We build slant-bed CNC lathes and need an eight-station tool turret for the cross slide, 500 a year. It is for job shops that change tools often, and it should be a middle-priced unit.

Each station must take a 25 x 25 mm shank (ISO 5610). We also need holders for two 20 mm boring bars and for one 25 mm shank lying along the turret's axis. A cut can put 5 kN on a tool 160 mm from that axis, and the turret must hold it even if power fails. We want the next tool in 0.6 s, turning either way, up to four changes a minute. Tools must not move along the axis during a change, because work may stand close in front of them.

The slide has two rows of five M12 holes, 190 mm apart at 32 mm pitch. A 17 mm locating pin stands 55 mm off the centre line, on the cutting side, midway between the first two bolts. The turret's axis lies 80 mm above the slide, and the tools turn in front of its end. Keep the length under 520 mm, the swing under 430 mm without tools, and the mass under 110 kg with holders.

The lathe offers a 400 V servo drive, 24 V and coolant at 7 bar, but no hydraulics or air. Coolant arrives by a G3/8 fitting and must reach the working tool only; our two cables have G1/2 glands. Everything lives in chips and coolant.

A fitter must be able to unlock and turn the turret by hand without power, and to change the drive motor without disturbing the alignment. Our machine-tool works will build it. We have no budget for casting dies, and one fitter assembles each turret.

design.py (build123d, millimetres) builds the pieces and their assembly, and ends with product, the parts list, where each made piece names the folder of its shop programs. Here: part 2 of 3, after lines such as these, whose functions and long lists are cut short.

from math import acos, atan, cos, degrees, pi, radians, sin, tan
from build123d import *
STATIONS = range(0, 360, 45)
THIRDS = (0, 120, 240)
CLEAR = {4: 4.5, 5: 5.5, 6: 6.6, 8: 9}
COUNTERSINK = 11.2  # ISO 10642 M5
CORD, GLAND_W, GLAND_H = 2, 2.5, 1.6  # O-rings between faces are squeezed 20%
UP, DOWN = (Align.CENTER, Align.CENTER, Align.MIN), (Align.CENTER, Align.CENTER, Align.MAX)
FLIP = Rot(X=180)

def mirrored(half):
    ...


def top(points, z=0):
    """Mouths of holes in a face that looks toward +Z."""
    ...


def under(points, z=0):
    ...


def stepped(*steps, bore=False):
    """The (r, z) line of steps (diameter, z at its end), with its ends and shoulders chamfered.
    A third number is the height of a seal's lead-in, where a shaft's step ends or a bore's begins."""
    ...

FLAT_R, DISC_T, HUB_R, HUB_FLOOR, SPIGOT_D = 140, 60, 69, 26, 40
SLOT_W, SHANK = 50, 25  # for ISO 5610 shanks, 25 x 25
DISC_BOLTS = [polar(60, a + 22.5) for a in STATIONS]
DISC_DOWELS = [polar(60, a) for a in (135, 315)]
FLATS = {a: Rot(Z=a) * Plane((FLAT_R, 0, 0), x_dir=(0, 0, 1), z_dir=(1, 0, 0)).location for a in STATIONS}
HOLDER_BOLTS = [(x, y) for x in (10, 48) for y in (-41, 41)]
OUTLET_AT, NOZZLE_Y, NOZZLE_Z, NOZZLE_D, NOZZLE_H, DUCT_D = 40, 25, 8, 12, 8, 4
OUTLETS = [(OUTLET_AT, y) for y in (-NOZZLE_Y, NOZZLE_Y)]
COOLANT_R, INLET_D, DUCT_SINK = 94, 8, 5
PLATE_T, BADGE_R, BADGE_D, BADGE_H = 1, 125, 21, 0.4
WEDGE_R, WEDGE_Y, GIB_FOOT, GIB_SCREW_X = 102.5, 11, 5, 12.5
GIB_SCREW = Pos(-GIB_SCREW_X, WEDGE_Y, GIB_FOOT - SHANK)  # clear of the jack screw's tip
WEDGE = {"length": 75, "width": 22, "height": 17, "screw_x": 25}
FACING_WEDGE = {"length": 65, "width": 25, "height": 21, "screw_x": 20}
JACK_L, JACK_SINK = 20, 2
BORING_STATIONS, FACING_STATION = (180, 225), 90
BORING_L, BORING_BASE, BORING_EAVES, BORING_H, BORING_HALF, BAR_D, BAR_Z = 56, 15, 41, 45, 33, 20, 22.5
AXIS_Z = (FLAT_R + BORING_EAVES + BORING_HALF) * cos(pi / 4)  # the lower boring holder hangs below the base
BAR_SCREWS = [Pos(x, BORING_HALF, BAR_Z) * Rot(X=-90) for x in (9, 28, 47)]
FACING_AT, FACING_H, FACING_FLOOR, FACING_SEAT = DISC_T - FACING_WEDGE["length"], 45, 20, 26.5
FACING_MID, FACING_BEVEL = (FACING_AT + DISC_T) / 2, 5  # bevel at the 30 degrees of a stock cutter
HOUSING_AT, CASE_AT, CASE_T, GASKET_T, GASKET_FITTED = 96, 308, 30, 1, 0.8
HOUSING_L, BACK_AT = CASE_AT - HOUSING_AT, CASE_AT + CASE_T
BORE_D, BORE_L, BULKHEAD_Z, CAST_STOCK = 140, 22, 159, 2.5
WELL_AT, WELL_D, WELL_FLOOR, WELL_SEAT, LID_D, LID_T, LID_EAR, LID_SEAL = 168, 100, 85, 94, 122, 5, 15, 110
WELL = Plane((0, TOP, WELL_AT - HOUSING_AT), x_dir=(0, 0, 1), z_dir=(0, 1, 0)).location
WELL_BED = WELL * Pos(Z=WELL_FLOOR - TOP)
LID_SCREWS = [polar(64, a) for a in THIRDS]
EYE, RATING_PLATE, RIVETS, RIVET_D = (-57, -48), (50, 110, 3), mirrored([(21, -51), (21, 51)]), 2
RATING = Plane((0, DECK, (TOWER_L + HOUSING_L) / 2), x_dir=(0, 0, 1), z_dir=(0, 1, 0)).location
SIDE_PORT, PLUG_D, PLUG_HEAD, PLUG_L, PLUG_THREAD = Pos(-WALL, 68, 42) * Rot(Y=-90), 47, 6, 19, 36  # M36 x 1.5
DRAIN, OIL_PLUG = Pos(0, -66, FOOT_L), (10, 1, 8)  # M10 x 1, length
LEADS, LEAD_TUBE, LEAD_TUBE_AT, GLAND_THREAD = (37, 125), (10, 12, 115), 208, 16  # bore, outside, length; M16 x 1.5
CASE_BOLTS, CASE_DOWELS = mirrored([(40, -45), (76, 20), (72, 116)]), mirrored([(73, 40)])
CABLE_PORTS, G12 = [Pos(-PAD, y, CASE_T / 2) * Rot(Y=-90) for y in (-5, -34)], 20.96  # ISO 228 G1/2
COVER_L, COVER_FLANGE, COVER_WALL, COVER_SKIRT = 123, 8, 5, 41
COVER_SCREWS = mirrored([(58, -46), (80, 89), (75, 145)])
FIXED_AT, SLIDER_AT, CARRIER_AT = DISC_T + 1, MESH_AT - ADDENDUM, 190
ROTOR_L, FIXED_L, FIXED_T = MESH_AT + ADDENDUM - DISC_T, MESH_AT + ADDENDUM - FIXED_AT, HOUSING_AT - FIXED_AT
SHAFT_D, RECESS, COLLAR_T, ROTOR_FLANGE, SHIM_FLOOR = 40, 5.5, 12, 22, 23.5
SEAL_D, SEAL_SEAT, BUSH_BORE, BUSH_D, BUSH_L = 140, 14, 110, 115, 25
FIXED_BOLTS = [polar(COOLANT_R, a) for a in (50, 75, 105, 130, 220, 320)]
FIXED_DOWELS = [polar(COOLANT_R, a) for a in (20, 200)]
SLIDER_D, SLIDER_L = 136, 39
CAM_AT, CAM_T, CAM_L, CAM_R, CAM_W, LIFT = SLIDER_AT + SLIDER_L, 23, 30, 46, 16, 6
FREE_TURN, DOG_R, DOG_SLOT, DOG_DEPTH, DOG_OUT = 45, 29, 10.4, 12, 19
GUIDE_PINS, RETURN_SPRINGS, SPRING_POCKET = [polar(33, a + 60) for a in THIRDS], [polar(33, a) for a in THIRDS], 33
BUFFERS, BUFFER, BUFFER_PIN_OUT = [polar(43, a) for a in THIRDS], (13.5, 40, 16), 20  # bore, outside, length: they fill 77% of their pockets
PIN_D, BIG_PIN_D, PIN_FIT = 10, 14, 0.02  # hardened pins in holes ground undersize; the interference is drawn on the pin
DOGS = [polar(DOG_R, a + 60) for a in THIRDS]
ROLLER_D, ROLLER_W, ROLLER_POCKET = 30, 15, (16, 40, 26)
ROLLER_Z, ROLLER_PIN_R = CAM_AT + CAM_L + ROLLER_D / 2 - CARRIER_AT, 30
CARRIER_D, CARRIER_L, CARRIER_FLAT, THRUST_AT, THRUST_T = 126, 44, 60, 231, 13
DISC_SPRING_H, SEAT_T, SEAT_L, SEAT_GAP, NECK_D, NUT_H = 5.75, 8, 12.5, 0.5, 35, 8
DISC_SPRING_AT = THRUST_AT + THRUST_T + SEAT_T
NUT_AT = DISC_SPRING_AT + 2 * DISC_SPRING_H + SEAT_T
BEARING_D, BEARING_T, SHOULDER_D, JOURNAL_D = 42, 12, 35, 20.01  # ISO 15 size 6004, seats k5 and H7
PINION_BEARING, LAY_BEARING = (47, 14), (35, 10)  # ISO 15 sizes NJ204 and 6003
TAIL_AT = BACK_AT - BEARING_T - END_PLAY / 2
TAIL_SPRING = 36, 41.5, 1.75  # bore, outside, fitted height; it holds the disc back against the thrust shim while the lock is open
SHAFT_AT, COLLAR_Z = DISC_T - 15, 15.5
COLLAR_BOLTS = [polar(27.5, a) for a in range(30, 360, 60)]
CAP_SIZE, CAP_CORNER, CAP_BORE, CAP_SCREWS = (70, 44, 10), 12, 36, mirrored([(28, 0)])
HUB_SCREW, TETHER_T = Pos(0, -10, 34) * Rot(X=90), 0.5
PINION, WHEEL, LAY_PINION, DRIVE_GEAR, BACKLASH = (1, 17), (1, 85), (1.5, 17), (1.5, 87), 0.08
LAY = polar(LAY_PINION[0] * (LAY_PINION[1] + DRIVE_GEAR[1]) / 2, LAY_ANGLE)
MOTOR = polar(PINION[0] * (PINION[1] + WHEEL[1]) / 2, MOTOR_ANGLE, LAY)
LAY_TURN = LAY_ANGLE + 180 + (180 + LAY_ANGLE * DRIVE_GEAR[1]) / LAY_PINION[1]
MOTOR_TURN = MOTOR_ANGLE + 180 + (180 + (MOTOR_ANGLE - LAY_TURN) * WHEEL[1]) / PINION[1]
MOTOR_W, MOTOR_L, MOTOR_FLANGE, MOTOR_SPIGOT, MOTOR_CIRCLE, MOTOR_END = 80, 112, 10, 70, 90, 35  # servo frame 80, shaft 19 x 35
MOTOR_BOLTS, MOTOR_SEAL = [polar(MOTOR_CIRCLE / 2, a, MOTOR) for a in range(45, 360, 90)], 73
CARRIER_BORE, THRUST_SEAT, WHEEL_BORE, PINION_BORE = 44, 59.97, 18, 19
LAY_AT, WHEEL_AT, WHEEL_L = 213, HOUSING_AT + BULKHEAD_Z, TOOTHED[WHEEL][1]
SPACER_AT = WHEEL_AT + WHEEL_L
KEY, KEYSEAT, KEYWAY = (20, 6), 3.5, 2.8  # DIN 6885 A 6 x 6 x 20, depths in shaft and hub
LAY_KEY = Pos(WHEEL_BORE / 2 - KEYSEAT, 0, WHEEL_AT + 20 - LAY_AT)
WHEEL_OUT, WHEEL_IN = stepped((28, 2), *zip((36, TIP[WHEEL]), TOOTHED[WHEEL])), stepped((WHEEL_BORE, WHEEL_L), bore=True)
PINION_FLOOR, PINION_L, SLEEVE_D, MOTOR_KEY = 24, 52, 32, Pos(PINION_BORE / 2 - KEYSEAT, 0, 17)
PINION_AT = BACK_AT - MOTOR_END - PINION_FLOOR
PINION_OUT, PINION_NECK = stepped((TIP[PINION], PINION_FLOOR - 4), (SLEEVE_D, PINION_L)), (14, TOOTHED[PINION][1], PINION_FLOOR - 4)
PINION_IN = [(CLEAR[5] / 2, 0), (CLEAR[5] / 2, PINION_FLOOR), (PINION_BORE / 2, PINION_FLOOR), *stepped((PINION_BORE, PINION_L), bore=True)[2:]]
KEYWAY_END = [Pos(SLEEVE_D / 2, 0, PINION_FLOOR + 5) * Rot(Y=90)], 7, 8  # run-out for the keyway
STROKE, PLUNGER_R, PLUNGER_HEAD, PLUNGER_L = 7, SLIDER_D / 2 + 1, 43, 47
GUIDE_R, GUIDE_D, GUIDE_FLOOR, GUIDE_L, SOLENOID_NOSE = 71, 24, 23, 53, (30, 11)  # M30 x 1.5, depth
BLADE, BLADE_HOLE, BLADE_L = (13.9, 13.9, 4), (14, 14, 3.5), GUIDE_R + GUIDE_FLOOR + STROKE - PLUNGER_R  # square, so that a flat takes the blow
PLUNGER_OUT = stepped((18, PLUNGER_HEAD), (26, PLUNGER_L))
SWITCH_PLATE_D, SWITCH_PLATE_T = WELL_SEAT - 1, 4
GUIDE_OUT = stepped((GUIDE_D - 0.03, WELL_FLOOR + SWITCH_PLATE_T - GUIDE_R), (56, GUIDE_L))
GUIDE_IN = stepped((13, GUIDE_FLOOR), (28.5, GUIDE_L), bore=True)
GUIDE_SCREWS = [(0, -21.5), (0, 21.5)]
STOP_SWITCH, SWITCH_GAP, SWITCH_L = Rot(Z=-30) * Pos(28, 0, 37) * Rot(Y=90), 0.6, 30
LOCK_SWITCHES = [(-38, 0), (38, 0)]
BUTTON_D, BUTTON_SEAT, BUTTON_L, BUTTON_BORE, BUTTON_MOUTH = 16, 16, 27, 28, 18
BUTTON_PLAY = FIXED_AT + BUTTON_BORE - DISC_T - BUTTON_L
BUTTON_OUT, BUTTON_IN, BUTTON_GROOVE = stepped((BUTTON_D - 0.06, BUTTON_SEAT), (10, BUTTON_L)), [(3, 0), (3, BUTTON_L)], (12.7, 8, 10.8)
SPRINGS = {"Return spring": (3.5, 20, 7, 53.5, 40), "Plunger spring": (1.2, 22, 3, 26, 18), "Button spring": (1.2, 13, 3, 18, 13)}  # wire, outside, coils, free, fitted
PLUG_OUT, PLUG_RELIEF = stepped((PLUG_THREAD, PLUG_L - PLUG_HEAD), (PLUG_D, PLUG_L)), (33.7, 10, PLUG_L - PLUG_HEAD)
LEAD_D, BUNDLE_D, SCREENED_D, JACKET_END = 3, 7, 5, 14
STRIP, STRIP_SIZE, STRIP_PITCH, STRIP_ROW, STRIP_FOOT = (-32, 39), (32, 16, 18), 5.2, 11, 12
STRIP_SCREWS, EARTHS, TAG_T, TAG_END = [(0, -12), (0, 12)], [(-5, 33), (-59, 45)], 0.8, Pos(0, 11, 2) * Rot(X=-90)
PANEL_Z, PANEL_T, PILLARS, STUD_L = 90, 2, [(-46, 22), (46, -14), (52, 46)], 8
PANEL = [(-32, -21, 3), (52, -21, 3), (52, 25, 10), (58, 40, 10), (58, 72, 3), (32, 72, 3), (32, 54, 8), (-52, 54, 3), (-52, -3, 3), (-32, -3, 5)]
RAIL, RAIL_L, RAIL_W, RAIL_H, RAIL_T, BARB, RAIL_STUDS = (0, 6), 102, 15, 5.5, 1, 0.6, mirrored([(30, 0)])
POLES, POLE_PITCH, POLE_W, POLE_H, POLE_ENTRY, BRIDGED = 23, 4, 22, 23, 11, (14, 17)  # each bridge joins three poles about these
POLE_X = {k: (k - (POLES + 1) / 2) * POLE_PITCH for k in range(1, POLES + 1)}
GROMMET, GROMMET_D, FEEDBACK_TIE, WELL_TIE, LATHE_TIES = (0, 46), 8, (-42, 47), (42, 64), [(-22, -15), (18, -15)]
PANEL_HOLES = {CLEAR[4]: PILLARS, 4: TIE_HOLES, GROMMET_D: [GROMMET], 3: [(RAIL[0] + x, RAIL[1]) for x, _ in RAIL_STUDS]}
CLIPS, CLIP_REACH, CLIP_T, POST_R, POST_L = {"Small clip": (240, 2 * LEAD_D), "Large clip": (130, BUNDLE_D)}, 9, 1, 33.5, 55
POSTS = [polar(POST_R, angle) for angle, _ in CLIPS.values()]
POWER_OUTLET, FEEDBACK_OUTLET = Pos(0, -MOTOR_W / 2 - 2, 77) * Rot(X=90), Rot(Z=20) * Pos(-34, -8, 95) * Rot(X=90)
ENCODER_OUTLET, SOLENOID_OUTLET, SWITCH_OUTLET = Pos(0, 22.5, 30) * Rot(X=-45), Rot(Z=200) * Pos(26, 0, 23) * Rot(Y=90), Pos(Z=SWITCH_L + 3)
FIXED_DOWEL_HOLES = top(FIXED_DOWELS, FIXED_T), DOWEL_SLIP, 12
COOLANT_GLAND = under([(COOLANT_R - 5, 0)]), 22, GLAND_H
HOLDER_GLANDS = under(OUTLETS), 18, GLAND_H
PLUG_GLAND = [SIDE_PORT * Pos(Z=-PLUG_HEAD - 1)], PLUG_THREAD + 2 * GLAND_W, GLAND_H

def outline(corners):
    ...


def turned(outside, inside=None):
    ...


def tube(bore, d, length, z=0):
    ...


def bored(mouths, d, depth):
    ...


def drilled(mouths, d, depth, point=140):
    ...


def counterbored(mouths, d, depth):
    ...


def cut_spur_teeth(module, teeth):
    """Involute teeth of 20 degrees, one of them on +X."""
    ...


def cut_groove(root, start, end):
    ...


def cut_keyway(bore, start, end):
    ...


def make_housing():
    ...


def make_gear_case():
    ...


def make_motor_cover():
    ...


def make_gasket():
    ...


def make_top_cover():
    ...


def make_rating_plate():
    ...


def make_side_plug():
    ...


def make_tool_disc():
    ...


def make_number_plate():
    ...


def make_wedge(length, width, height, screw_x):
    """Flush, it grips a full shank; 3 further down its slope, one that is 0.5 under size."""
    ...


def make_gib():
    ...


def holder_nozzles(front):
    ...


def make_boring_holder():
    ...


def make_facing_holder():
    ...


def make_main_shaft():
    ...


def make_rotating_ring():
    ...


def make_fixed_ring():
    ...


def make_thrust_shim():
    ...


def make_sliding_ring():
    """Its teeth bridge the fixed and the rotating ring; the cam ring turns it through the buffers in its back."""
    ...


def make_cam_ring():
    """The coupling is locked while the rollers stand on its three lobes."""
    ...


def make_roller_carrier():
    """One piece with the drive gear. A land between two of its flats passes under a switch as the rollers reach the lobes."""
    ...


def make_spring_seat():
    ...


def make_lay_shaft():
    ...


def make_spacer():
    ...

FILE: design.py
def make_lay_wheel():
    with BuildPart() as part:
        add(turned(WHEEL_OUT, WHEEL_IN))
        cut_spur_teeth(*WHEEL)
        cut_keyway(WHEEL_BORE, 0, WHEEL_L)
    return part.part


def make_motor_pinion():
    """Its sleeve slides onto the motor's shaft, is keyed and screwed to it, and comes out rearward with the motor."""
    with BuildPart() as part:
        add(turned(PINION_OUT, PINION_IN))
        cut_groove(*PINION_NECK)
        cut_spur_teeth(*PINION)
        drilled(*KEYWAY_END, 118)
        cut_keyway(PINION_BORE, KEYWAY_END[0][0].position.Z, PINION_L)
    return part.part


def make_bearing_cap():
    with BuildPart() as part:
        with BuildSketch():
            RectangleRounded(*CAP_SIZE[:2], CAP_CORNER)
            Circle(CAP_BORE / 2, mode=Mode.SUBTRACT)
        extrude(amount=CAP_SIZE[2])
        bored(under(CAP_SCREWS), CLEAR[4], CAP_SIZE[2])
    return part.part


def make_lead_tube():
    """It takes the leads of solenoid and switches past the lay wheel, and is threaded from the open well."""
    return tube(*LEAD_TUBE)


def make_terminal_plate():
    """It leaves the way free for the motor, the crank key and the lathe's cables."""
    with BuildPart() as part:
        extrude(outline(PANEL), PANEL_T)
        for d, places in PANEL_HOLES.items():
            bored(under(places), d, PANEL_T)
    return part.part


def make_switch_plate():
    """Both lock switches are set in it on the bench; the plunger guide centres it and clamps it to the floor of the well."""
    with BuildPart() as part:
        add(tube(GUIDE_D + 0.2, SWITCH_PLATE_D, SWITCH_PLATE_T))
        bored(under(GUIDE_SCREWS), CLEAR[5], SWITCH_PLATE_T)
        bored(under(LOCK_SWITCHES), 8, SWITCH_PLATE_T)
        bored(under(POSTS), 4, SWITCH_PLATE_T)
    return part.part


def make_plunger_guide():
    with BuildPart() as part:
        add(turned(GUIDE_OUT, GUIDE_IN))
        with BuildSketch():
            RectangleRounded(*BLADE_HOLE)
        extrude(amount=GUIDE_FLOOR, mode=Mode.SUBTRACT)
        bored([Pos(Z=GUIDE_L)], *SOLENOID_NOSE)
        counterbored(top(GUIDE_SCREWS, GUIDE_L), 5, GUIDE_L)
        bored([STOP_SWITCH], 8, 20)
    return part.part


def make_plunger():
    """Once the motor has braked the disc at its station, the solenoid pushes it into the cam ring, which it holds while the motor turns back to lock."""
    with BuildPart() as part:
        add(turned(PLUNGER_OUT))
        with BuildSketch():
            Circle(BLADE[0])
            RectangleRounded(*BLADE, mode=Mode.SUBTRACT)
        extrude(amount=BLADE_L, mode=Mode.SUBTRACT)
    return part.part


def make_coolant_button():
    """Sprung against the back of the disc, it feeds the working station only."""
    with BuildPart() as part:
        add(turned(BUTTON_OUT, BUTTON_IN))
        cut_groove(*BUTTON_GROOVE)
    return part.part


def make_spring(name):
    wire, outside, _, _, fitted = SPRINGS[name]
    return tube(outside - 2 * wire, outside, fitted)


# Bought parts
def socket_head(profile, key, depth):
    with BuildPart() as part:
        add(turned(profile))
        with BuildSketch(Plane.XY.offset(profile[-1][1])):
            RegularPolygon(key / 2, 6, major_radius=False)
        extrude(amount=-depth, mode=Mode.SUBTRACT)
    return part.part


def make_screw(d, length):
    r, key = {4: (3.5, 3), 5: (4.25, 4), 6: (5, 5), 8: (6.5, 6)}[d]
    return socket_head([(d / 2 - 0.6, -length), (d / 2, 0.6 - length), (d / 2, 0), (r, 0), (r, 0.9 * d), (r - 0.1 * d, d)], key, 0.55 * d)


def make_countersunk_screw():
    return socket_head([(2, -12), (2.5, -11.5), (2.5, -3.1), (COUNTERSINK / 2, 0)], 3, 2.2)


def make_cable_plug():
    return socket_head([(G12 / 2, -14), (G12 / 2, 0), (13.5, 0), (13.5, 4), (12.5, 5)], 10, 7)


def make_bar_screw():
    with BuildPart() as part:
        add(turned([(2.75, -40), (2.75, -38), (4, -37), (4, 0)]))
        Box(8, 8, 8, align=UP)
        chamfer(part.edges().group_by(Axis.Z)[-1], 0.8)
    return part.part


def make_dowel(d, length):
    return turned([(0.4 * d, 0), (d / 2, d / 10), (d / 2, length - d / 10), (0.4 * d, length)])


def make_pull_dowel(d, length):
    with BuildPart() as part:
        add(make_dowel(d, length))
        bored([Pos(Z=length)], 6, 10)
    return part.part


def make_key(length, width):
    with BuildPart() as part:
        with BuildSketch(Plane.YZ):
            SlotOverall(length, width, rotation=90)
        extrude(amount=width)
    return part.part


def make_drive_stud():
    with BuildPart() as part:
        add(turned([(0.8, -5), (RIVET_D / 2 + 0.02, -4), (RIVET_D / 2 + 0.02, 0), (1.8, 0), (1.8, 1.3)]))
        fillet(part.edges().sort_by(Axis.Z)[-1], 1.2)
    return part.part


def make_eye_bolt():
    with BuildPart() as part:
        add(turned([(5, -17), (5, 0), (12.5, 0), (12.5, 5), (8, 10)]))
        with Locations(Pos(Z=22.5) * Rot(Y=90)):
            Torus(17.5, 5, rotation=(0, 0, 180))
    return part.part


def make_locknut(d, outside, height):
    with BuildPart() as part:
        add(turned([(outside / 2 - 3, 0), (outside / 2, 1.5), (outside / 2, height)], [(d / 2, 0), (d / 2, height)]))
        with PolarLocations(outside / 2, 4):
            Box(4, 5, height, align=UP, mode=Mode.SUBTRACT)
    return part.part


def make_nut(d, flats, h):
    r, corner = flats / 2, 0.57 * flats
    with BuildPart() as part:
        with BuildSketch():
            RegularPolygon(r, 6, major_radius=False)
        extrude(amount=h)
        add(turned([(r, 0), (corner, h / 5), (corner, h - h / 5), (r, h)], [(d / 2, 0), (d / 2, h)]), mode=Mode.INTERSECT)
    return part.part


def make_o_ring(bore):
    """Below the mouth of its gland."""
    return Pos(Z=-GLAND_H / 2) * Torus((bore + CORD) / 2, CORD / 2)


def make_cable_gland():
    with BuildPart() as part:
        add(turned([(GLAND_THREAD / 2, -8), (GLAND_THREAD / 2, 19), (6, 22)]))
        with BuildSketch(Plane.XY, Plane.XY.offset(10)):
            RegularPolygon(9.5, 6, major_radius=False)
        extrude(amount=6)
        with Locations((0, 0, 22)), PolarLocations(2.8, 4):
            Hole(1.5)
    return part.part


def make_nozzle_socket():
    with BuildPart() as part:
        add(tube(6, NOZZLE_D, NOZZLE_H, -NOZZLE_H))
        with Locations((0, 0, -2)):
            Sphere(4.75, mode=Mode.SUBTRACT)
    return part.part


def make_nozzle_ball():
    with BuildPart() as part:
        with Locations((0, 0, -2)):
            Sphere(4.75)
        add(tube(3, NOZZLE_D, NOZZLE_H, -NOZZLE_H), mode=Mode.INTERSECT)
    return part.part


def outlet(mouth, d, length):
    with Locations(mouth):
        Cylinder(d / 2, length, align=DOWN)


def make_proximity_switch():
    with BuildPart() as part:
        Cylinder(4, SWITCH_L, align=UP)
        outlet(SWITCH_OUTLET, 5, 4)
    return part.part


def make_solenoid():
    """Without power, a 3 mm key through the hole in its back pushes the armature."""
    with BuildPart() as part:
        add(turned([(15, -8), (15, 0), (25, 0), (25, 28)], [(4.05, -8), (4.05, 24), (2, 24), (2, 28)]))
        outlet(SOLENOID_OUTLET, 6, 3)
    return part.part


def make_motor():
    with BuildPart() as part:
        with BuildSketch():
            RectangleRounded(MOTOR_W, MOTOR_W, 8)
        extrude(amount=MOTOR_L - 25)
        with Locations((0, 0, MOTOR_FLANGE)), PolarLocations(MOTOR_CIRCLE / 2, 4, 45):
            Hole(CLEAR[6] / 2)
            with Locations((6, 0)):
                Cylinder(12, MOTOR_L, align=UP, mode=Mode.SUBTRACT)
        add(turned([(MOTOR_SPIGOT / 2, -3), (MOTOR_SPIGOT / 2, 0), (30, 0), (30, MOTOR_L - 2), (28, MOTOR_L)]))
        bored([Pos(Z=-3) * FLIP], 20.1, 33)
        outlet(POWER_OUTLET, 12, 4)
        outlet(FEEDBACK_OUTLET, 11, 16)
    return part.part


def make_motor_shaft():
    with BuildPart() as part:
        add(turned(stepped((PINION_BORE - 0.02, MOTOR_END - 3), (20, MOTOR_END + 30))))
        add(MOTOR_KEY * make_key(*KEY), mode=Mode.SUBTRACT)
        bored([FLIP], 5, 14)
    return part.part


def make_encoder():
    """It rides on the shaft; a spring tether keeps it from turning."""
    with BuildPart() as part:
        with BuildSketch():
            SlotOverall(66, 14)
        extrude(amount=TETHER_T)
        add(turned([(12, 0), (12, 2), (20, 2), (20, 30)]))
        bored([FLIP], 20.1, 30)
        bored(under(CAP_SCREWS), CLEAR[4], TETHER_T)
        outlet(ENCODER_OUTLET, 8, 9)
    return part.part


def make_encoder_hub():
    with BuildPart() as part:
        add(tube(12, 20, 38))
        bored([HUB_SCREW], 4, 10)
    return part.part


def make_terminal_strip():
    with BuildPart() as part:
        Box(*STRIP_SIZE, align=UP)
        with Locations(*STRIP_SCREWS):
            Box(10, 8, STRIP_FOOT, align=UP)
        bored(under(STRIP_SCREWS), CLEAR[4], STRIP_FOOT)
        with Locations((0, 0, STRIP_SIZE[2])), GridLocations(2 * STRIP_ROW, STRIP_PITCH, 2, 3):
            Hole(2, 10)
    return part.part


def make_earth_tag():
    with BuildPart() as part:
        add(tube(4.3, 8, TAG_T))
        with Locations((0, 5)):
            Box(3, 4, TAG_T, align=UP)
        outlet(TAG_END, 3.8, 6)
    return part.part


def make_terminal_rail():
    with BuildPart() as part:
        with BuildSketch(Plane.YZ):
            Polygon(*mirrored([(5.25, 0), (5.25, RAIL_H - RAIL_T), (RAIL_W / 2, RAIL_H - RAIL_T), (RAIL_W / 2, RAIL_H), (4.25, RAIL_H), (4.25, RAIL_T)]), align=None)
        extrude(amount=RAIL_L / 2, both=True)
        bored(under(RAIL_STUDS), 4.2, RAIL_T)
    return part.part


def make_signal_terminals():
    # The row of terminals and its two end stops are one block, whose feet snap over the rail's lips
    with BuildPart() as part:
        with BuildSketch(Plane.YZ):
            hook = [(RAIL_W / 2, RAIL_H), (RAIL_W / 2, RAIL_H - RAIL_T), (RAIL_W / 2 - BARB, RAIL_H - RAIL_T), (RAIL_W / 2 + BARB, 2)]
            Polygon(*mirrored([*hook, (POLE_W / 2, 2), (POLE_W / 2, 16), (7, POLE_H)]), align=None)
        extrude(amount=RAIL_L / 2, both=True)
        for side in (-1, 1):
            bored([Pos(x, side * POLE_W / 2, POLE_ENTRY) * Rot(X=-90 * side) for x in POLE_X.values()], 3, 6)
            bored(top([(x, side * 4) for x in POLE_X.values()], POLE_H), 3, 6)
        with Locations(*[(POLE_X[k], 0, POLE_H) for k in BRIDGED]):
            Box(3 * POLE_PITCH - 1, 3, 1)
    return part.part


def make_pillar(length):
    with BuildPart() as part:
        with BuildSketch():
            RegularPolygon(3.5, 6, major_radius=False)
        extrude(amount=length)
        with Locations((0, 0, length / 2)):
            Cylinder(2, length + 2 * STUD_L)
    return part.part


def make_clip(name):
    """A P-clip that hangs from its stud, with its loop along Y."""
    _, bore = CLIPS[name]
    with BuildPart() as part:
        with BuildSketch(Plane.XZ):
            with Locations((CLIP_REACH, 0)):
                Rectangle(CLIP_REACH + 4.5, 2 * CLIP_T, align=(Align.MAX, Align.MIN))
            with Locations((CLIP_REACH, CLIP_T - bore / 2)):
                Circle(bore / 2 + CLIP_T)
                Circle(bore / 2, mode=Mode.SUBTRACT)
        extrude(amount=4.5, both=True)
        bored([FLIP], CLEAR[4], 2 * CLIP_T)
    return part.part


def make_grommet():
    with BuildPart() as part:
        add(tube(SCREENED_D, GROMMET_D + 3, PANEL_T + 3, -1.5))
        cut_groove(GROMMET_D, 0, PANEL_T)
    return part.part


def make_tube_bush():
    with BuildPart() as part:
        add(tube(BUNDLE_D, LEAD_TUBE[1] + 2, 11, -3))
        fillet(part.edges().group_by(Axis.Z)[0], 1)
        bored([FLIP], LEAD_TUBE[1] - 0.4, 8)  # stretched over the tube
    return part.part


def axial(at, centre=(0, 0)):
    return Plane((at, centre[0], AXIS_Z + centre[1]), x_dir=(0, 1, 0), z_dir=(1, 0, 0)).location


def copies(piece, frames, places=(Pos(),)):
    return [frame * place * piece for frame in frames for place in places]


if __name__ == "__main__":
    disc, housing, case, back = axial(0), axial(HOUSING_AT), axial(CASE_AT), axial(BACK_AT)
    slots = [disc * Rot(Z=a) * Pos(WEDGE_R, 0) * FLIP for a in STATIONS]
    borers, facer = [disc * FLATS[a] for a in BORING_STATIONS], disc * FLATS[FACING_STATION]
    facing_slot = facer * Pos(FACING_MID, 0, FACING_H)
    nozzles = [disc * flat * p for a, flat in FLATS.items() if a not in (*BORING_STATIONS, FACING_STATION) for p in top(OUTLETS)]
    nozzles += [b * p for b in borers for p in holder_nozzles(0)] + [facer * p for p in holder_nozzles(FACING_AT)]
    spokes = [axial(CARRIER_AT + ROLLER_Z) * Rot(Z=a) * Rot(Y=90) for a in THIRDS]
    lay, pinion = axial(LAY_AT, LAY) * Rot(Z=LAY_TURN), axial(PINION_AT, MOTOR) * Rot(Z=MOTOR_TURN)
    motor_end, pinion_bearing = pinion * Pos(Z=PINION_FLOOR), axial(WHEEL_AT - PINION_BEARING[1], LAY)
    well, guide = housing * WELL, Pos(WELL_AT, 0, AXIS_Z + GUIDE_R)
    switch_seats = [housing * WELL_BED * p for p in top(LOCK_SWITCHES, SWITCH_PLATE_T)] + [guide * STOP_SWITCH]
    targets = [WELL_FLOOR + SWITCH_PLATE_T - d / 2 for d in (SLIDER_D, CARRIER_D)] + [15]  # how far below each seat
    switches = [seat * Pos(Z=SWITCH_GAP - depth) for seat, depth in zip(switch_seats, targets)]
    seats = [axial(DISC_SPRING_AT - SEAT_T), axial(NUT_AT) * FLIP]
    spring_at, button = DISC_T + ROTOR_L - RECESS, axial(DISC_T, (COOLANT_R, 0))
    motor, encoder, solenoid, strip = back * Pos(MOTOR), back * Pos(Z=CAP_SIZE[2]), guide * Pos(Z=GUIDE_L), back * Pos(STRIP)
    panel, well_floor = back * Pos(Z=PANEL_Z + PANEL_T), housing * WELL_BED * Pos(Z=SWITCH_PLATE_T)
    rail, clips = panel * Pos(RAIL), {name: well_floor * Rot(Z=angle) * Pos(POST_R, 0, POST_L) for name, (angle, _) in CLIPS.items()}
    assembly = Compound(children=[
        housing * make_housing(),  # Housing-1
        case * make_gear_case(),  # Gear case-1
        back * Pos(Z=(GASKET_FITTED - GASKET_T) / 2) * make_gasket(),  # Gasket-1
        back * Pos(Z=GASKET_FITTED) * make_motor_cover(),  # Motor cover-1
        well * Pos(Z=-LID_T) * make_top_cover(),  # Top cover-1
        well * Pos(Z=-LID_T) * make_o_ring(LID_SEAL),  # Top seal-1
        housing * RATING * make_rating_plate(),  # Rating plate-1
        *copies(make_drive_stud(), [housing * RATING], top(RIVETS, PLATE_T)),  # Drive stud
        *copies(socket_head([(4.5, -OIL_PLUG[2]), (5, 0.5 - OIL_PLUG[2]), (5, 0)], 5, 4), [housing * DRAIN, back * Pos(LAY)]),  # Oil plug
        housing * SIDE_PORT * Pos(Z=-PLUG_L - 1) * make_side_plug(),  # Side plug-1
        housing * PLUG_GLAND[0][0] * make_o_ring(PLUG_THREAD),  # Plug seal-1
        well * Pos(EYE) * Rot(Z=-8) * make_eye_bolt(),  # Eye bolt-1
        *copies(make_cable_plug(), [case * p * Pos(Z=-2) for p in CABLE_PORTS]),  # Cable plug
        *copies(make_screw(8, 35), [back], top(CASE_BOLTS, -8.5)),  # Case screw
        *copies(make_screw(6, 20), [back], top(COVER_SCREWS, GASKET_FITTED + COVER_FLANGE)),  # Cover screw
        *copies(make_countersunk_screw(), [well], top(LID_SCREWS)),  # Top screw
        *copies(make_dowel(8.01, 20), [housing], top(FIXED_DOWELS, -10) + top(CASE_DOWELS, HOUSING_L - 10)),  # Dowel
        disc * make_tool_disc(),  # Tool disc-1
        *copies(make_screw(8, 40), [disc], under(DISC_BOLTS, SHANK + 8.5)),  # Disc screw
        *copies(make_pull_dowel(12.01, 36), [disc], under(DISC_DOWELS, DISC_T + 14)),  # Disc dowel
        *copies(make_number_plate(), [disc * Rot(Z=a + 22.5) * FLIP for a in STATIONS]),  # Number plate
        *copies(make_gib(), slots),  # Gib
        *copies(make_countersunk_screw(), slots, [GIB_SCREW]),  # Gib screw
        *copies(make_wedge(**WEDGE), slots),  # Wedge
        *copies(make_screw(8, 25), slots, top(mirrored([(WEDGE["screw_x"], WEDGE_Y)]), -8.5)),  # Wedge screw
        *copies(make_screw(6, JACK_L), slots, [Pos(0, WEDGE_Y)]),  # Jack screw
        *copies(make_boring_holder(), borers),  # Boring holder
        *copies(make_screw(8, 20), borers, top(HOLDER_BOLTS, BORING_BASE - 8.5)),  # Boring holder screw
        *copies(make_bar_screw(), borers, [p * Pos(Z=19) for p in BAR_SCREWS]),  # Bar screw
        facer * make_facing_holder(),  # Facing holder-1
        *copies(make_screw(8, 40), [facer], top(HOLDER_BOLTS, FACING_SEAT)),  # Facing holder screw
        facing_slot * make_wedge(**FACING_WEDGE),  # Facing wedge-1
        *copies(make_screw(8, 25), [facing_slot], top(mirrored([(FACING_WEDGE["screw_x"], WEDGE_Y)]), -8.5)),  # Wedge screw
        facing_slot * Pos(0, WEDGE_Y) * make_screw(6, 25),  # Facing jack screw-1
        *copies(make_o_ring(14), [*borers, facer], HOLDER_GLANDS[0]),  # Holder seal
        *copies(make_nozzle_socket(), nozzles),  # Nozzle socket
        *copies(make_nozzle_ball(), nozzles),  # Nozzle ball
        axial(SHAFT_AT) * make_main_shaft(),  # Main shaft-1
        *copies(make_screw(6, 16), [axial(SHAFT_AT)], under(COLLAR_BOLTS, COLLAR_Z + 6.5)),  # Collar screw
        axial(DISC_T) * make_rotating_ring(),  # Rotating ring-1
        axial(DISC_T + COLLAR_T) * FLIP * make_o_ring(SHAFT_D),  # Collar seal-1
        axial(FIXED_AT) * make_fixed_ring(),  # Fixed ring-1
        housing * FLIP * make_o_ring(BORE_D),  # Spigot seal-1
        *copies(make_screw(8, 40), [axial(FIXED_AT)], under(FIXED_BOLTS, 8.5)),  # Ring screw
        axial(DISC_T + ROTOR_FLANGE) * make_thrust_shim(),  # Thrust shim-1
        axial(FIXED_AT + SHIM_FLOOR + 1) * tube(BUSH_BORE, BUSH_D, BUSH_L),  # Front bush-1
        axial(FIXED_AT + SEAL_SEAT) * turned([(80, -13), (80, 0)], [(72, -13), (69.8, -11), (73, -8), (73, -6), (69.8, -3), (72, -1), (72, 0)]),  # Front seal-1
        case * turned([(20, 0), (20, 7)], [(17, 0), (14.8, 2), (17, 4), (17, 7)]),  # Tail seal-1
        axial(SLIDER_AT) * make_sliding_ring(),  # Sliding ring-1
        *copies(make_dowel(BIG_PIN_D + PIN_FIT, 40), [axial(spring_at - 18, p) for p in GUIDE_PINS]),  # Guide pin
        *copies(make_spring("Return spring"), [axial(spring_at - SPRING_POCKET, p) for p in RETURN_SPRINGS]),  # Return spring
        axial(CAM_AT) * make_cam_ring(),  # Cam ring-1
        *copies(tube(*BUFFER), [axial(CAM_AT - (BUFFER_PIN_OUT + BUFFER[2]) / 2, p) for p in BUFFERS]),  # Buffer
        *copies(make_dowel(BIG_PIN_D + PIN_FIT, 40), [axial(CAM_AT - BUFFER_PIN_OUT, p) for p in BUFFERS]),  # Buffer pin
        axial(CARRIER_AT) * make_roller_carrier(),  # Roller carrier-1
        axial(CARRIER_AT + 0.5) * tube(SHAFT_D, 44, 40),  # Carrier bush-1
        *copies(tube(PIN_D + 0.05, ROLLER_D, ROLLER_W), spokes, [Pos(Z=CAM_R - ROLLER_W / 2)]),  # Roller
        *copies(make_pull_dowel(PIN_D, 30), spokes, [Pos(Z=ROLLER_PIN_R)]),  # Roller pin
        *copies(make_dowel(PIN_D + PIN_FIT, 40), [axial(CARRIER_AT - DOG_OUT, p) for p in DOGS]),  # Dog
        axial(THRUST_AT) * tube(42, 60, 9),  # Thrust race-1
        axial(THRUST_AT + 9) * tube(SHAFT_D, 60, THRUST_T - 9),  # Thrust washer-1
        *copies(turned([(40, DISC_SPRING_H - 5), (40, DISC_SPRING_H)], [(20.5, 0), (20.5, 5)]), seats, [Pos(Z=SEAT_T)]),  # Disc spring
        *copies(make_spring_seat(), seats),  # Spring seat
        axial(NUT_AT) * make_locknut(NECK_D, 52, NUT_H),  # Clamp nut-1
        axial(TAIL_AT + BEARING_T) * make_locknut(20, 32, 6),  # Tail nut-1
        pinion_bearing * tube(20, 29.5, PINION_BEARING[1]),  # Pinion race-1
        pinion_bearing * tube(30, *PINION_BEARING),  # Pinion bearing-1
        case * Pos(LAY) * tube(17, 22.8, LAY_BEARING[1]),  # Lay race-1
        case * Pos(LAY) * tube(23.3, *LAY_BEARING),  # Lay bearing-1
        axial(TAIL_AT) * tube(20, 27, BEARING_T),  # Inner ring-1
        axial(TAIL_AT) * tube(27.5, BEARING_D, BEARING_T),  # Outer ring-1
        axial(TAIL_AT - TAIL_SPRING[2]) * tube(*TAIL_SPRING),  # Tail spring-1
        lay * make_lay_shaft(),  # Lay shaft-1

        axial(SPACER_AT, LAY) * make_spacer(),  # Spacer-1
        lay * LAY_KEY * make_key(*KEY),  # Lay key-1
        lay * Pos(Z=WHEEL_AT - LAY_AT) * make_lay_wheel(),  # Lay wheel-1
        pinion * make_motor_pinion(),  # Motor pinion-1
        motor_end * MOTOR_KEY * make_key(*KEY),  # Motor key-1
        pinion * FLIP * make_screw(5, 35),  # Pinion screw-1
        motor_end * make_motor_shaft(),  # Motor shaft-1
        motor * make_motor(),  # Motor-1
        motor * make_o_ring(MOTOR_SEAL),  # Motor seal-1
        *copies(make_screw(6, 20), [back], top(MOTOR_BOLTS, MOTOR_FLANGE)),  # Motor screw
        back * make_bearing_cap(),  # Bearing cap-1
        encoder * make_encoder(),  # Encoder-1
        encoder * make_encoder_hub(),  # Encoder hub-1
        encoder * HUB_SCREW * socket_head([(1.5, -4), (2, -3.5), (2, 0)], 2, 1.5),  # Set screw-1
        *copies(make_screw(4, 20), [encoder * p for p in top(CAP_SCREWS, TETHER_T)] + [strip * p for p in top(STRIP_SCREWS, STRIP_FOOT)]),  # Small screw
        strip * make_terminal_strip(),  # Terminal strip-1
        back * Pos(EARTHS[0]) * make_earth_tag(),  # Earth tag-1
        back * Pos(EARTHS[1]) * tube(4.3, 8, TAG_T),  # Earth washer-1
        *copies(make_screw(4, 8), [back], top(EARTHS, TAG_T)),  # Earth screw
        *copies(make_pillar(PANEL_Z), [back], top(PILLARS)),  # Pillar
        panel * Pos(Z=-PANEL_T) * make_terminal_plate(),  # Terminal plate-1
        panel * Pos(*GROMMET, -PANEL_T) * make_grommet(),  # Grommet-1
        *copies(make_nut(4, 7, 5), [panel], top(PILLARS)),  # Plate nut
        rail * make_terminal_rail(),  # Terminal rail-1
        *copies(Cylinder(1.5, 6, align=UP), [rail], top(RAIL_STUDS, -PANEL_T)),  # Rail stud
        *copies(make_nut(3, 5.5, 2.4), [rail], top(RAIL_STUDS, RAIL_T)),  # Rail nut
        rail * make_signal_terminals(),  # Signal terminals-1
        *copies(make_pillar(POST_L), [well_floor], top(POSTS)),  # Clip post
        clips["Small clip"] * make_clip("Small clip"),  # Small clip-1
        clips["Large clip"] * make_clip("Large clip"),  # Large clip-1
        *copies(make_nut(4, 7, 5), clips.values(), [Pos(Z=2 * CLIP_T)]),  # Clip nut
        housing * WELL_BED * make_switch_plate(),  # Switch plate-1
        guide * make_plunger_guide(),  # Plunger guide-1
        *copies(make_screw(5, 45), [guide], top(GUIDE_SCREWS, GUIDE_L - 5.5)),  # Guide screw
        guide * Pos(Z=GUIDE_FLOOR) * make_spring("Plunger spring"),  # Plunger spring-1
        Pos(WELL_AT, 0, AXIS_Z + PLUNGER_R) * make_plunger(),  # Plunger-1
        solenoid * make_solenoid(),  # Solenoid-1
        guide * Pos(Z=GUIDE_L - 8) * make_dowel(8, 32),  # Armature-1
        *copies(make_proximity_switch(), switches),  # Proximity switch
        *copies(make_nut(8, 13, 4), switch_seats),  # Switch nut
        axial(LEAD_TUBE_AT, LEADS) * make_lead_tube(),  # Lead tube-1
        axial(LEAD_TUBE_AT, LEADS) * make_tube_bush(),  # Tube bush-1
        back * Pos(LEADS) * make_cable_gland(),  # Cable gland-1
        button * make_coolant_button(),  # Coolant button-1
        button * Pos(Z=BUTTON_SEAT) * make_spring("Button spring"),  # Button spring-1
        button * Pos(Z=BUTTON_GROOVE[2] - 0.6) * make_o_ring(12),  # O-ring-1
        housing * COOLANT_GLAND[0][0] * make_o_ring(18),  # Coolant seal-1
    ])

    def each(name, last, first=1):
        return [f"{name}-{k}" for k in range(first, last + 1)]

    def put(names, way=None, travel=60):
        step = {"put": [names] if isinstance(names, str) else names}
        return {**step, "from": list(way), "travel": travel} if way else step

    def group(name, way, travel, *steps):
        return [{"group": name, "steps": list(steps)}, put("@" + name, way, travel)]

    def point(frame, *at):
        return (frame * Pos(*at)).position

    def own_lead(copy, mouth):
        return {"on": copy, "by": "lead", "at": mouth.position, "out": mouth.z_axis.direction}

    def tie(place, d):
        return {"tie": "Terminal plate-1", "at": point(panel, *place, d / 2 + 0.2), "along": BELOW}

    def to_x2(name, units, holds, runs, *bare):
        """Units as end: (copy, outlet). Their jackets end in a shrink sleeve past the last hold, and bare is the run of their cores from there."""
        last, hold = list(holds.items())[-1]
        cores = [(*core, mm2) for unit in units for _, mm2, _, own in [SIGNAL_LEADS[unit]] for core in own]
        pins = {str(k): point(rail, POLE_X[k], POLE_W / 2, POLE_ENTRY) for k, *_ in sorted(cores)}
        return {"name": name, "after": "Signal terminals-1", "holds": holds,
                "runs": [*runs, {"via": [last, JACKET_END, "jacket"], "cover": "shrink"}, ["jacket", *bare, "X2"]],
                "ends": {**{unit: own_lead(*lead) for unit, lead in units.items()},
                         "jacket": {"by": "strip", "at": hold["at"] + Vector(hold["along"]) * JACKET_END, "along": hold["along"]},
                         "X2": {"on": "Signal terminals-1", "by": "ferrule", "at": sum(pins.values(), Vector()) / len(pins), "out": ABOVE, "pins": pins, "fitted_in_place": True}},
                "cables": [{"kind": kind, "d": d, "from": unit, "to": "jacket", "cores": [[net, str(n), str(k), *rest] for n, (k, net, *rest) in enumerate(own, 1)]}
                           for unit in units for kind, _, d, own in [SIGNAL_LEADS[unit]]],
                "wires": [[net, f"jacket.{k}", f"X2.{k}", f"{mm2} mm2 {colour}", amps] for k, net, colour, amps, mm2 in cores]}

    def made(name, material, finish, **more):
        return {name: {"folder": name.lower().replace(" ", "_"), "material": material, "finish": finish, **more}}

    def bought(names, what, finish="steel", **more):
        return {name: {"bought": what, "finish": finish, **more} for name in names.split(", ")}

    def thread(d, pitch, start, end, male=True, place=Pos()):
        return {"male": male, "d": d, "pitch": pitch, "from": (place * Pos(Z=start)).position, "to": (place * Pos(Z=end)).position}

    def joint(name, kind, on, moves, place, **more):
        return {"name": name, "type": kind, "on": on, "moves": moves, "at": place.position, "axis": place.z_axis.direction, **more}

    FRONT, REAR, ABOVE, BELOW, NEAR = (-1, 0, 0), (1, 0, 0), (0, 0, 1), (0, 0, -1), (0, -1, 0)
    GREY, BLACK, ALLOY, NITRIDING, CASE_STEEL = "#5d5a5e paint", "blackened steel", "alloy steel 42CrMo4", "nitriding steel 31CrMoV9", "case-hardening steel 16MnCr5"
    MOTOR_NAME = "AC servo motor 400 V 750 W, frame 80, 3000 rpm, 2.4 N m rated, 7.2 N m peak, with encoder, shaft seal and flying leads"
    ENCODER_NAME, SOLENOID_NAME = "absolute hollow-shaft encoder 24 V, with tether and lead", "push solenoid 24 V 30 W, 25 N over 7 mm, oil-proof, with rear hole for hand operation, suppressor and PTFE lead"
    # Kind, mm2, diameter, and cores as (terminal of X2, net, colour, amps). The lathe fuses the solenoid at 2 A, encoder and switches at 1 A.
    # The feedback's screen goes on to the drive; the encoder's is earthed through rail, plate and pillars
    SIGNAL_LEADS = {
        "feedback": ("4x0.14 screened cable, twisted pairs", 0.14, SCREENED_D, [
            (1, "FB+5V", "red", 0.15), (2, "FB0V", "black", 0.15), (3, "DATA+", "blue", 0.02), (4, "DATA-", "violet", 0.02), (5, "FB SCREEN", "clear", 0)]),
        "encoder": ("6x0.14 screened cable", 0.14, SCREENED_D, [
            (6, "ENC SCREEN", "clear", 0), (7, "BIT1", "green", 0.01), (8, "BIT2", "yellow", 0.01), (9, "BIT3", "grey", 0.01), (10, "STROBE", "pink", 0.01),
            (11, "ENC0V", "white", 0.06), (12, "ENC+24V", "brown", 0.1)]),
        **{f"S{k}": ("3x0.14 PUR cable", 0.14, LEAD_D, [(12 + k, "+24V", "brown", 0.02), (15 + k, "0V", "blue", 0.01), (18 + k, net, "black", 0.01)])
           for k, net in enumerate(("MESHED", "CLAMPED", "PLUNGER IN"), 1)},
        "solenoid": ("2x0.34 PTFE cable", 0.34, LEAD_D, [(22, "SOL+", "red", 1.25), (23, "SOL-", "white", 1.25)]),
    }
    DOG_PLAY = 0.3
    RATIO = WHEEL[1] / PINION[1] * DRIVE_GEAR[1] / LAY_PINION[1]
    product = {
        "name": "Eight-station CNC lathe tool turret", "yearly": 500,
        "part_of": "CNC lathe", "stands": False, "mounted": ["Housing-1"],
        "fills": [{"in": "Housing-1", "of": "mineral oil", "litres": 1}],
        "pieces": {
            **made("Housing", "cast iron", GREY, threads=[thread(PLUG_THREAD, 1.5, -PLUG_HEAD - 1, -PLUG_L - 4, False, SIDE_PORT)]),
            **made("Gear case", "cast iron", GREY),
            **made("Motor cover", "aluminium A356", GREY),
            **made("Gasket", "cork", "black rubber"),  # nitrile-bonded cork, which six screws squeeze 20%
            **made("Top cover", "aluminium 6061-T6", "aluminium"),
            **made("Rating plate", "aluminium 5052-H32", "aluminium"),
            **made("Number plate", "aluminium 5052-H32", "aluminium"),
            **made("Side plug", "steel C45", BLACK, threads=[thread(PLUG_THREAD, 1.5, 0, PLUG_RELIEF[1])]),
            **made("Tool disc", ALLOY, BLACK),
            **made("Gib", ALLOY, BLACK),
            **made("Wedge", ALLOY, BLACK),
            **made("Facing wedge", ALLOY, BLACK),
            **made("Boring holder", ALLOY, BLACK),
            **made("Facing holder", ALLOY, BLACK),
            **made("Main shaft", ALLOY, BLACK),
            **made("Rotating ring", NITRIDING, "steel"),
            **made("Fixed ring", NITRIDING, "steel"),
            **made("Sliding ring", NITRIDING, "steel"),
            **made("Cam ring", CASE_STEEL, "steel"),
            **made("Roller carrier", CASE_STEEL, "steel"),
            **made("Spring seat", ALLOY, "steel"),
            **made("Lay shaft", CASE_STEEL, "steel"),
            **made("Lay wheel", CASE_STEEL, "steel"),
            **made("Motor pinion", CASE_STEEL, "steel"),
            **made("Spacer", "steel C45", "steel"),
            **made("Thrust shim", "phosphor bronze", "bronze"),
            **made("Switch plate", "mild steel S235", "zinc steel"),
            **made("Terminal plate", "mild steel S235", "zinc steel"),
            **made("Lead tube", "aluminium 6063-T6", "aluminium"),
            **made("Bearing cap", "aluminium 6061-T6", "aluminium"),
            **made("Plunger guide", ALLOY, "steel"),
            **made("Plunger", CASE_STEEL, "steel"),
            **made("Coolant button", "phosphor bronze", "bronze"),
            **made("Return spring", "spring steel", "steel"),
            **made("Plunger spring", "spring steel", "steel"),
            **made("Button spring", "stainless steel 304", "stainless steel"),
            **bought("Disc screw, Ring screw, Facing holder screw", "ISO4762 M8x40", BLACK),
            **bought("Case screw", "ISO4762 M8x35", BLACK),
            **bought("Wedge screw", "ISO4762 M8x25", BLACK),
            **bought("Boring holder screw", "ISO4762 M8x20", BLACK),
            **bought("Facing jack screw", "ISO4762 M6x25", BLACK),
            **bought("Jack screw, Cover screw, Motor screw", "ISO4762 M6x20", BLACK),
            **bought("Collar screw", "ISO4762 M6x16", BLACK),
            **bought("Guide screw", "ISO4762 M5x45", BLACK),
            **bought("Pinion screw", "ISO4762 M5x35", BLACK),
            **bought("Small screw", "ISO4762 M4x20", BLACK),
            **bought("Earth screw", "ISO4762 M4x8", "zinc steel"),
            **bought("Plate nut, Clip nut", "ISO10511 M4", "zinc steel"),
            **bought("Rail stud", "STUD M3x6", "zinc steel"),
            **bought("Rail nut", "ISO4032 M3 with thread lock", "zinc steel"),
            **bought("Drive stud", "round head grooved pin ISO 8746 2x5", "zinc steel"),
            **bought("Switch nut", "ISO4035 M8x1", "zinc steel"),
            **bought("Cable gland", "cable gland M16x1.5 with NBR insert for four leads of 3", "brass", material="brass C360", threads=[thread(GLAND_THREAD, 1.5, 0, -8)]),
            **bought("Oil plug", "taper screw plug DIN 906 M10x1, with sealant", BLACK, threads=[thread(*OIL_PLUG[:2], 0, -OIL_PLUG[2])]),
            **bought("Earth tag", "toothed ring terminal M4", "brass", material="brass C260"),
            **bought("Earth washer", "serrated lock washer DIN 6798 A 4.3", "zinc steel"),
            **bought("Set screw", "ISO4026 M4x4", BLACK),
            **bought("Gib screw, Top screw", "ISO10642 M5x12", BLACK),
            **bought("Bar screw", "square head screw DIN 479 M8x40", BLACK, threads=[thread(8, 1.25, 0, -38)]),
            **bought("Eye bolt", "eye bolt DIN 580 M10", "zinc steel", threads=[thread(10, 1.5, 0, -17)]),
            **bought("Cable plug", "screw plug G1/2 with captive NBR seal, ISO 1179-2", BLACK, threads=[thread(G12, 1.814, 0, -14)]),
            **bought("Clamp nut", "self-locking shaft nut KM7, M35x1.5", threads=[thread(NECK_D, 1.5, 0, NUT_H, False)]),
            **bought("Tail nut", "self-locking shaft nut KM4, M20x1", threads=[thread(20, 1, 0, 6, False)]),
            **bought("Dowel", "ISO2338 8x20"),
            **bought("Disc dowel", "hardened pull dowel DIN 7979 12x36"),
            **bought("Guide pin, Buffer pin", "hardened dowel pin DIN 6325 14x40"),
            **bought("Dog", "hardened dowel pin ISO 8734 10x40"),
            **bought("Roller pin", "hardened pull dowel 10x30, tolerance h6"),
            **bought("Lay key, Motor key", "parallel key DIN 6885 A 6x6x20"),
            **bought("Lay race, Lay bearing", "BEARING 6003"),
            **bought("Inner ring, Outer ring", "sealed ball bearing 6004-2RS, 20x42x12"),  # greased for life, since it lies behind the tail seal
            **bought("Pinion race, Pinion bearing", "cylindrical roller bearing NJ204, 20x47x14"),
            **bought("Thrust race, Thrust washer", "roller thrust bearing 81108, 40x60x13"),
            **bought("Roller", "needle track roller NATV10, 10x30x15"),
            **bought("Front bush", "bronze bush with oil grooves 110x115x25", "bronze", material="phosphor bronze"),
            **bought("Carrier bush", "wrapped bronze bush 40x44x40", "bronze", material="phosphor bronze"),
            **bought("Disc spring", "disc spring DIN 2093 A80, 80x41x5"),
            **bought("Tail spring", "wave spring 36x41.5 for a 42 mm bearing seat, 250 N at 1.75 high, 190 N at 2"),
            **bought("Front seal", "rotary shaft lip seal 140x160x13, with two opposed lips", "black rubber", material="rubber NBR"),
            **bought("Tail seal", "rotary shaft lip seal 30x40x7", "black rubber", material="rubber NBR"),
            **{name: {"bought": f"ORING {bore}x{CORD}", "finish": "black rubber", "material": "rubber NBR"} for name, bore in {
                "O-ring": 12, "Holder seal": 14, "Coolant seal": 18, "Plug seal": PLUG_THREAD, "Collar seal": SHAFT_D,
                "Motor seal": MOTOR_SEAL, "Top seal": LID_SEAL, "Spigot seal": BORE_D}.items()},
            **bought("Buffer", "polyurethane buffer 40x13.5x16, 90 Shore A", "#d9a520 plastic", material="rubber PU"),
            **bought("Nozzle socket", "screw-in coolant ball nozzle M12x1", "#27358f plastic", material="acetal (POM)", threads=[thread(NOZZLE_D, 1, 0, -NOZZLE_H)]),
            **bought("Nozzle ball", "screw-in coolant ball nozzle M12x1", "stainless steel", material="stainless steel 304"),
            **bought("Motor", MOTOR_NAME, "black paint", grams=2700),
            **bought("Motor shaft", MOTOR_NAME, threads=[thread(5, 0.8, 0, 14, False)]),
            **bought("Encoder", ENCODER_NAME, "aluminium", material="aluminium 6061-T6"),
            **bought("Encoder hub", ENCODER_NAME, threads=[thread(4, 0.7, 0, -4, False, HUB_SCREW)]),
            **bought("Solenoid", SOLENOID_NAME, "zinc steel", threads=[thread(30, 1.5, 0, -8)]),
            **bought("Armature", SOLENOID_NAME),
            **bought("Proximity switch", "inductive proximity switch M8x1, range 1 mm, PNP, 24 V 200 mA, with PUR lead", threads=[thread(8, 1, 0, 30)]),
            **bought("Terminal strip", "push-in terminal strip 500 V 24 A, 3 poles for 2.5 mm2, with flanges", "grey plastic", material="PA6 V0"),
            **bought("Signal terminals", f"{POLES} mini screw terminals for 0.14 to 1.5 mm2, with two bridges and end stops; the sixth earths to the rail", "grey plastic", material="PA6 V0"),
            **bought("Terminal rail", f"mounting rail TS15, {RAIL_L} long", "zinc steel"),
            **{name: {"bought": f"hexagon spacer M4x{length}, with two studs", "finish": "zinc steel", "threads": [thread(4, 0.7, 0, -STUD_L), thread(4, 0.7, length, length + STUD_L)]}
               for name, length in (("Pillar", PANEL_Z), ("Clip post", POST_L))},
            **{name: {"bought": f"cable P-clip {bore} for M4, heat-stabilised", "finish": "black plastic", "material": "PA6"} for name, (_, bore) in CLIPS.items()},
            **bought("Grommet", "cable grommet 5 x 8 x 2", "black rubber", material="rubber NBR"),
            **bought("Tube bush", "push-on end grommet for tube 12, bore 7", "black rubber", material="rubber NBR"),
        },
        "tolerances": {name: {"features": [{"at": (mouth * Pos(Z=-5)).position, "size": "H7", "position": 0.032} for mouth in mouths]} for name, mouths in {
            "Housing": under(FIXED_DOWELS) + top(CASE_DOWELS, HOUSING_L), "Fixed ring": FIXED_DOWEL_HOLES[0], "Gear case": under(CASE_DOWELS)}.items()},
        "bodies": {
            "frame": ["Housing-1"],
            "disc": ["Tool disc-1", "Main shaft-1", "Rotating ring-1", "Facing holder-1", "Facing wedge-1", "Facing jack screw-1", "Thrust washer-1",
                     *each("Disc spring", 2), *each("Spring seat", 2), "Clamp nut-1", "Tail nut-1", "Inner ring-1", "Collar seal-1", "Encoder hub-1", "Set screw-1",
                     *[copy for name, count in {"Disc screw": 8, "Disc dowel": 2, "Number plate": 8, "Gib": 8, "Gib screw": 8, "Wedge": 8, "Wedge screw": 18,
                                                "Jack screw": 8, "Boring holder": 2, "Boring holder screw": 8, "Bar screw": 6, "Facing holder screw": 4,
                                                "Nozzle socket": 16, "Nozzle ball": 16, "Holder seal": 6, "Collar screw": 6, "Guide pin": 3}.items() for copy in each(name, count)]],
            "ring": ["Sliding ring-1", *each("Buffer", 3), "Cam ring-1", *each("Buffer pin", 3)],  # the buffers let the two rings twist 0.3 degrees either way
            "carrier": ["Roller carrier-1", "Carrier bush-1", "Thrust race-1", *each("Roller pin", 3), *each("Dog", 3)],
            **{f"roller {k}": [f"Roller-{k}"] for k in (1, 2, 3)},
            "lay": ["Lay shaft-1", "Spacer-1", "Lay key-1", "Lay wheel-1", "Pinion race-1", "Lay race-1"],
            "rotor": ["Motor shaft-1", "Motor key-1", "Motor pinion-1", "Pinion screw-1"],
            "armature": ["Armature-1"],
            "plunger": ["Plunger-1"],
            "button": ["Coolant button-1", "O-ring-1"],
        },
        "joins": [
            *[[copy, host, "glue"] for copy, host in [("Rating plate-1", "Housing-1"), ("Lead tube-1", "Gear case-1"), *[(plate, "Tool disc-1") for plate in each("Number plate", 8)]]],
            # What is only 0.01 tight (dowels, gears, bearing rings) is also shut in, keyed or clamped.
            # Bushes and the lip seal are sold oversize, and drawn at the size of their seats
            *[[copy, host, "press"] for host, pressed in {
                "Housing-1": each("Dowel", 4) + each("Drive stud", 4), "Gear case-1": ["Tail seal-1"],
                "Fixed ring-1": ["Front bush-1", "Front seal-1"], "Rotating ring-1": each("Guide pin", 3) + each("Disc dowel", 2),
                "Roller carrier-1": ["Carrier bush-1", "Thrust race-1", *each("Roller pin", 3), *each("Dog", 3)], "Main shaft-1": ["Inner ring-1"],
                "Lay shaft-1": ["Lay wheel-1", "Pinion race-1", "Lay race-1"], "Cam ring-1": each("Buffer pin", 3), "Lead tube-1": ["Tube bush-1"],
                "Terminal plate-1": each("Rail stud", 2),
            }.items() for copy in pressed],
            *[[f"Buffer-{k}", f"Buffer pin-{k}", "press"] for k in (1, 2, 3)],  # stretched 0.5 over their pins
            ["Signal terminals-1", "Terminal rail-1", "snap"],
        ],
        "joints": [
            joint("motor", "hinge", "frame", "rotor", motor_end),  # the flat lobes put no torque on it, so the lock holds without power
            joint("lay", "hinge", "frame", "lay", pinion_bearing),
            joint("drive", "hinge", "frame", "carrier", axial(CARRIER_AT + CARRIER_L / 2)),
            joint("index", "hinge", "frame", "disc", housing, holds_by=["Sliding ring-1", "Fixed ring-1"]),
            joint("unlock", "slide", "disc", "ring", axial(SLIDER_AT + SLIDER_L / 2), range=[0, LIFT]),  # the ring goes 5.5 of it, the carrier on its disc springs 0.5
            *[joint(f"roller {k}", "hinge", "carrier", f"roller {k}", spoke * Pos(Z=CAM_R)) for k, spoke in enumerate(spokes, 1)],
            joint("solenoid", "slide", "frame", "armature", guide * Pos(Z=GUIDE_L) * FLIP, range=[0, STROKE]),
            joint("plunger", "slide", "frame", "plunger", guide * FLIP, range=[0, STROKE]),
            joint("coolant", "slide", "frame", "button", button, range=[0, BUTTON_PLAY]),
        ],
        "stops": [
            {"joint": "unlock", "at": 0, "between": ["Sliding ring-1", "Rotating ring-1"]},
            {"joint": "plunger", "at": 0, "between": ["Plunger-1", "Solenoid-1"]},
            {"joint": "plunger", "at": STROKE, "between": ["Plunger-1", "Plunger guide-1"]},
            {"joint": "coolant", "at": 0, "between": ["Coolant button-1", "Tool disc-1"]},
            {"joint": "coolant", "at": BUTTON_PLAY, "between": ["Coolant button-1", "Fixed ring-1"]},
        ],
        "couples": [
            {"follows": "lay", "drive": "motor", "ratio": -PINION[1] / WHEEL[1], "between": ["Lay wheel-1", "Motor pinion-1"]},
            {"follows": "drive", "drive": "lay", "ratio": -LAY_PINION[1] / DRIVE_GEAR[1], "between": ["Roller carrier-1", "Lay shaft-1"]},
        ],
        "followers": [
            {"joint": "unlock", "between": ["Cam ring-1", "Roller-1"], "toward": 1},
            {"joint": "index", "between": ["Cam ring-1", "Dog-1"], "pushed": True},
            {"joint": "plunger", "between": ["Plunger-1", "Armature-1"], "toward": -1},
        ],
        "springs": [
            *[{"copy": f"Return spring-{k}", "from": ["disc", axial(spring_at - SPRING_POCKET, p).position], "to": ["ring", axial(SLIDER_AT + RECESS, p).position]}
              for k, p in enumerate(RETURN_SPRINGS, 1)],
            {"copy": "Plunger spring-1", "from": ["frame", [WELL_AT, 0, AXIS_Z + GUIDE_R + GUIDE_FLOOR]], "to": ["plunger", [WELL_AT, 0, AXIS_Z + PLUNGER_R + PLUNGER_HEAD]]},
            {"copy": "Button spring-1", "from": ["button", (button * Pos(Z=BUTTON_SEAT)).position], "to": ["frame", [FIXED_AT + BUTTON_BORE, COOLANT_R, AXIS_Z]]},
        ],
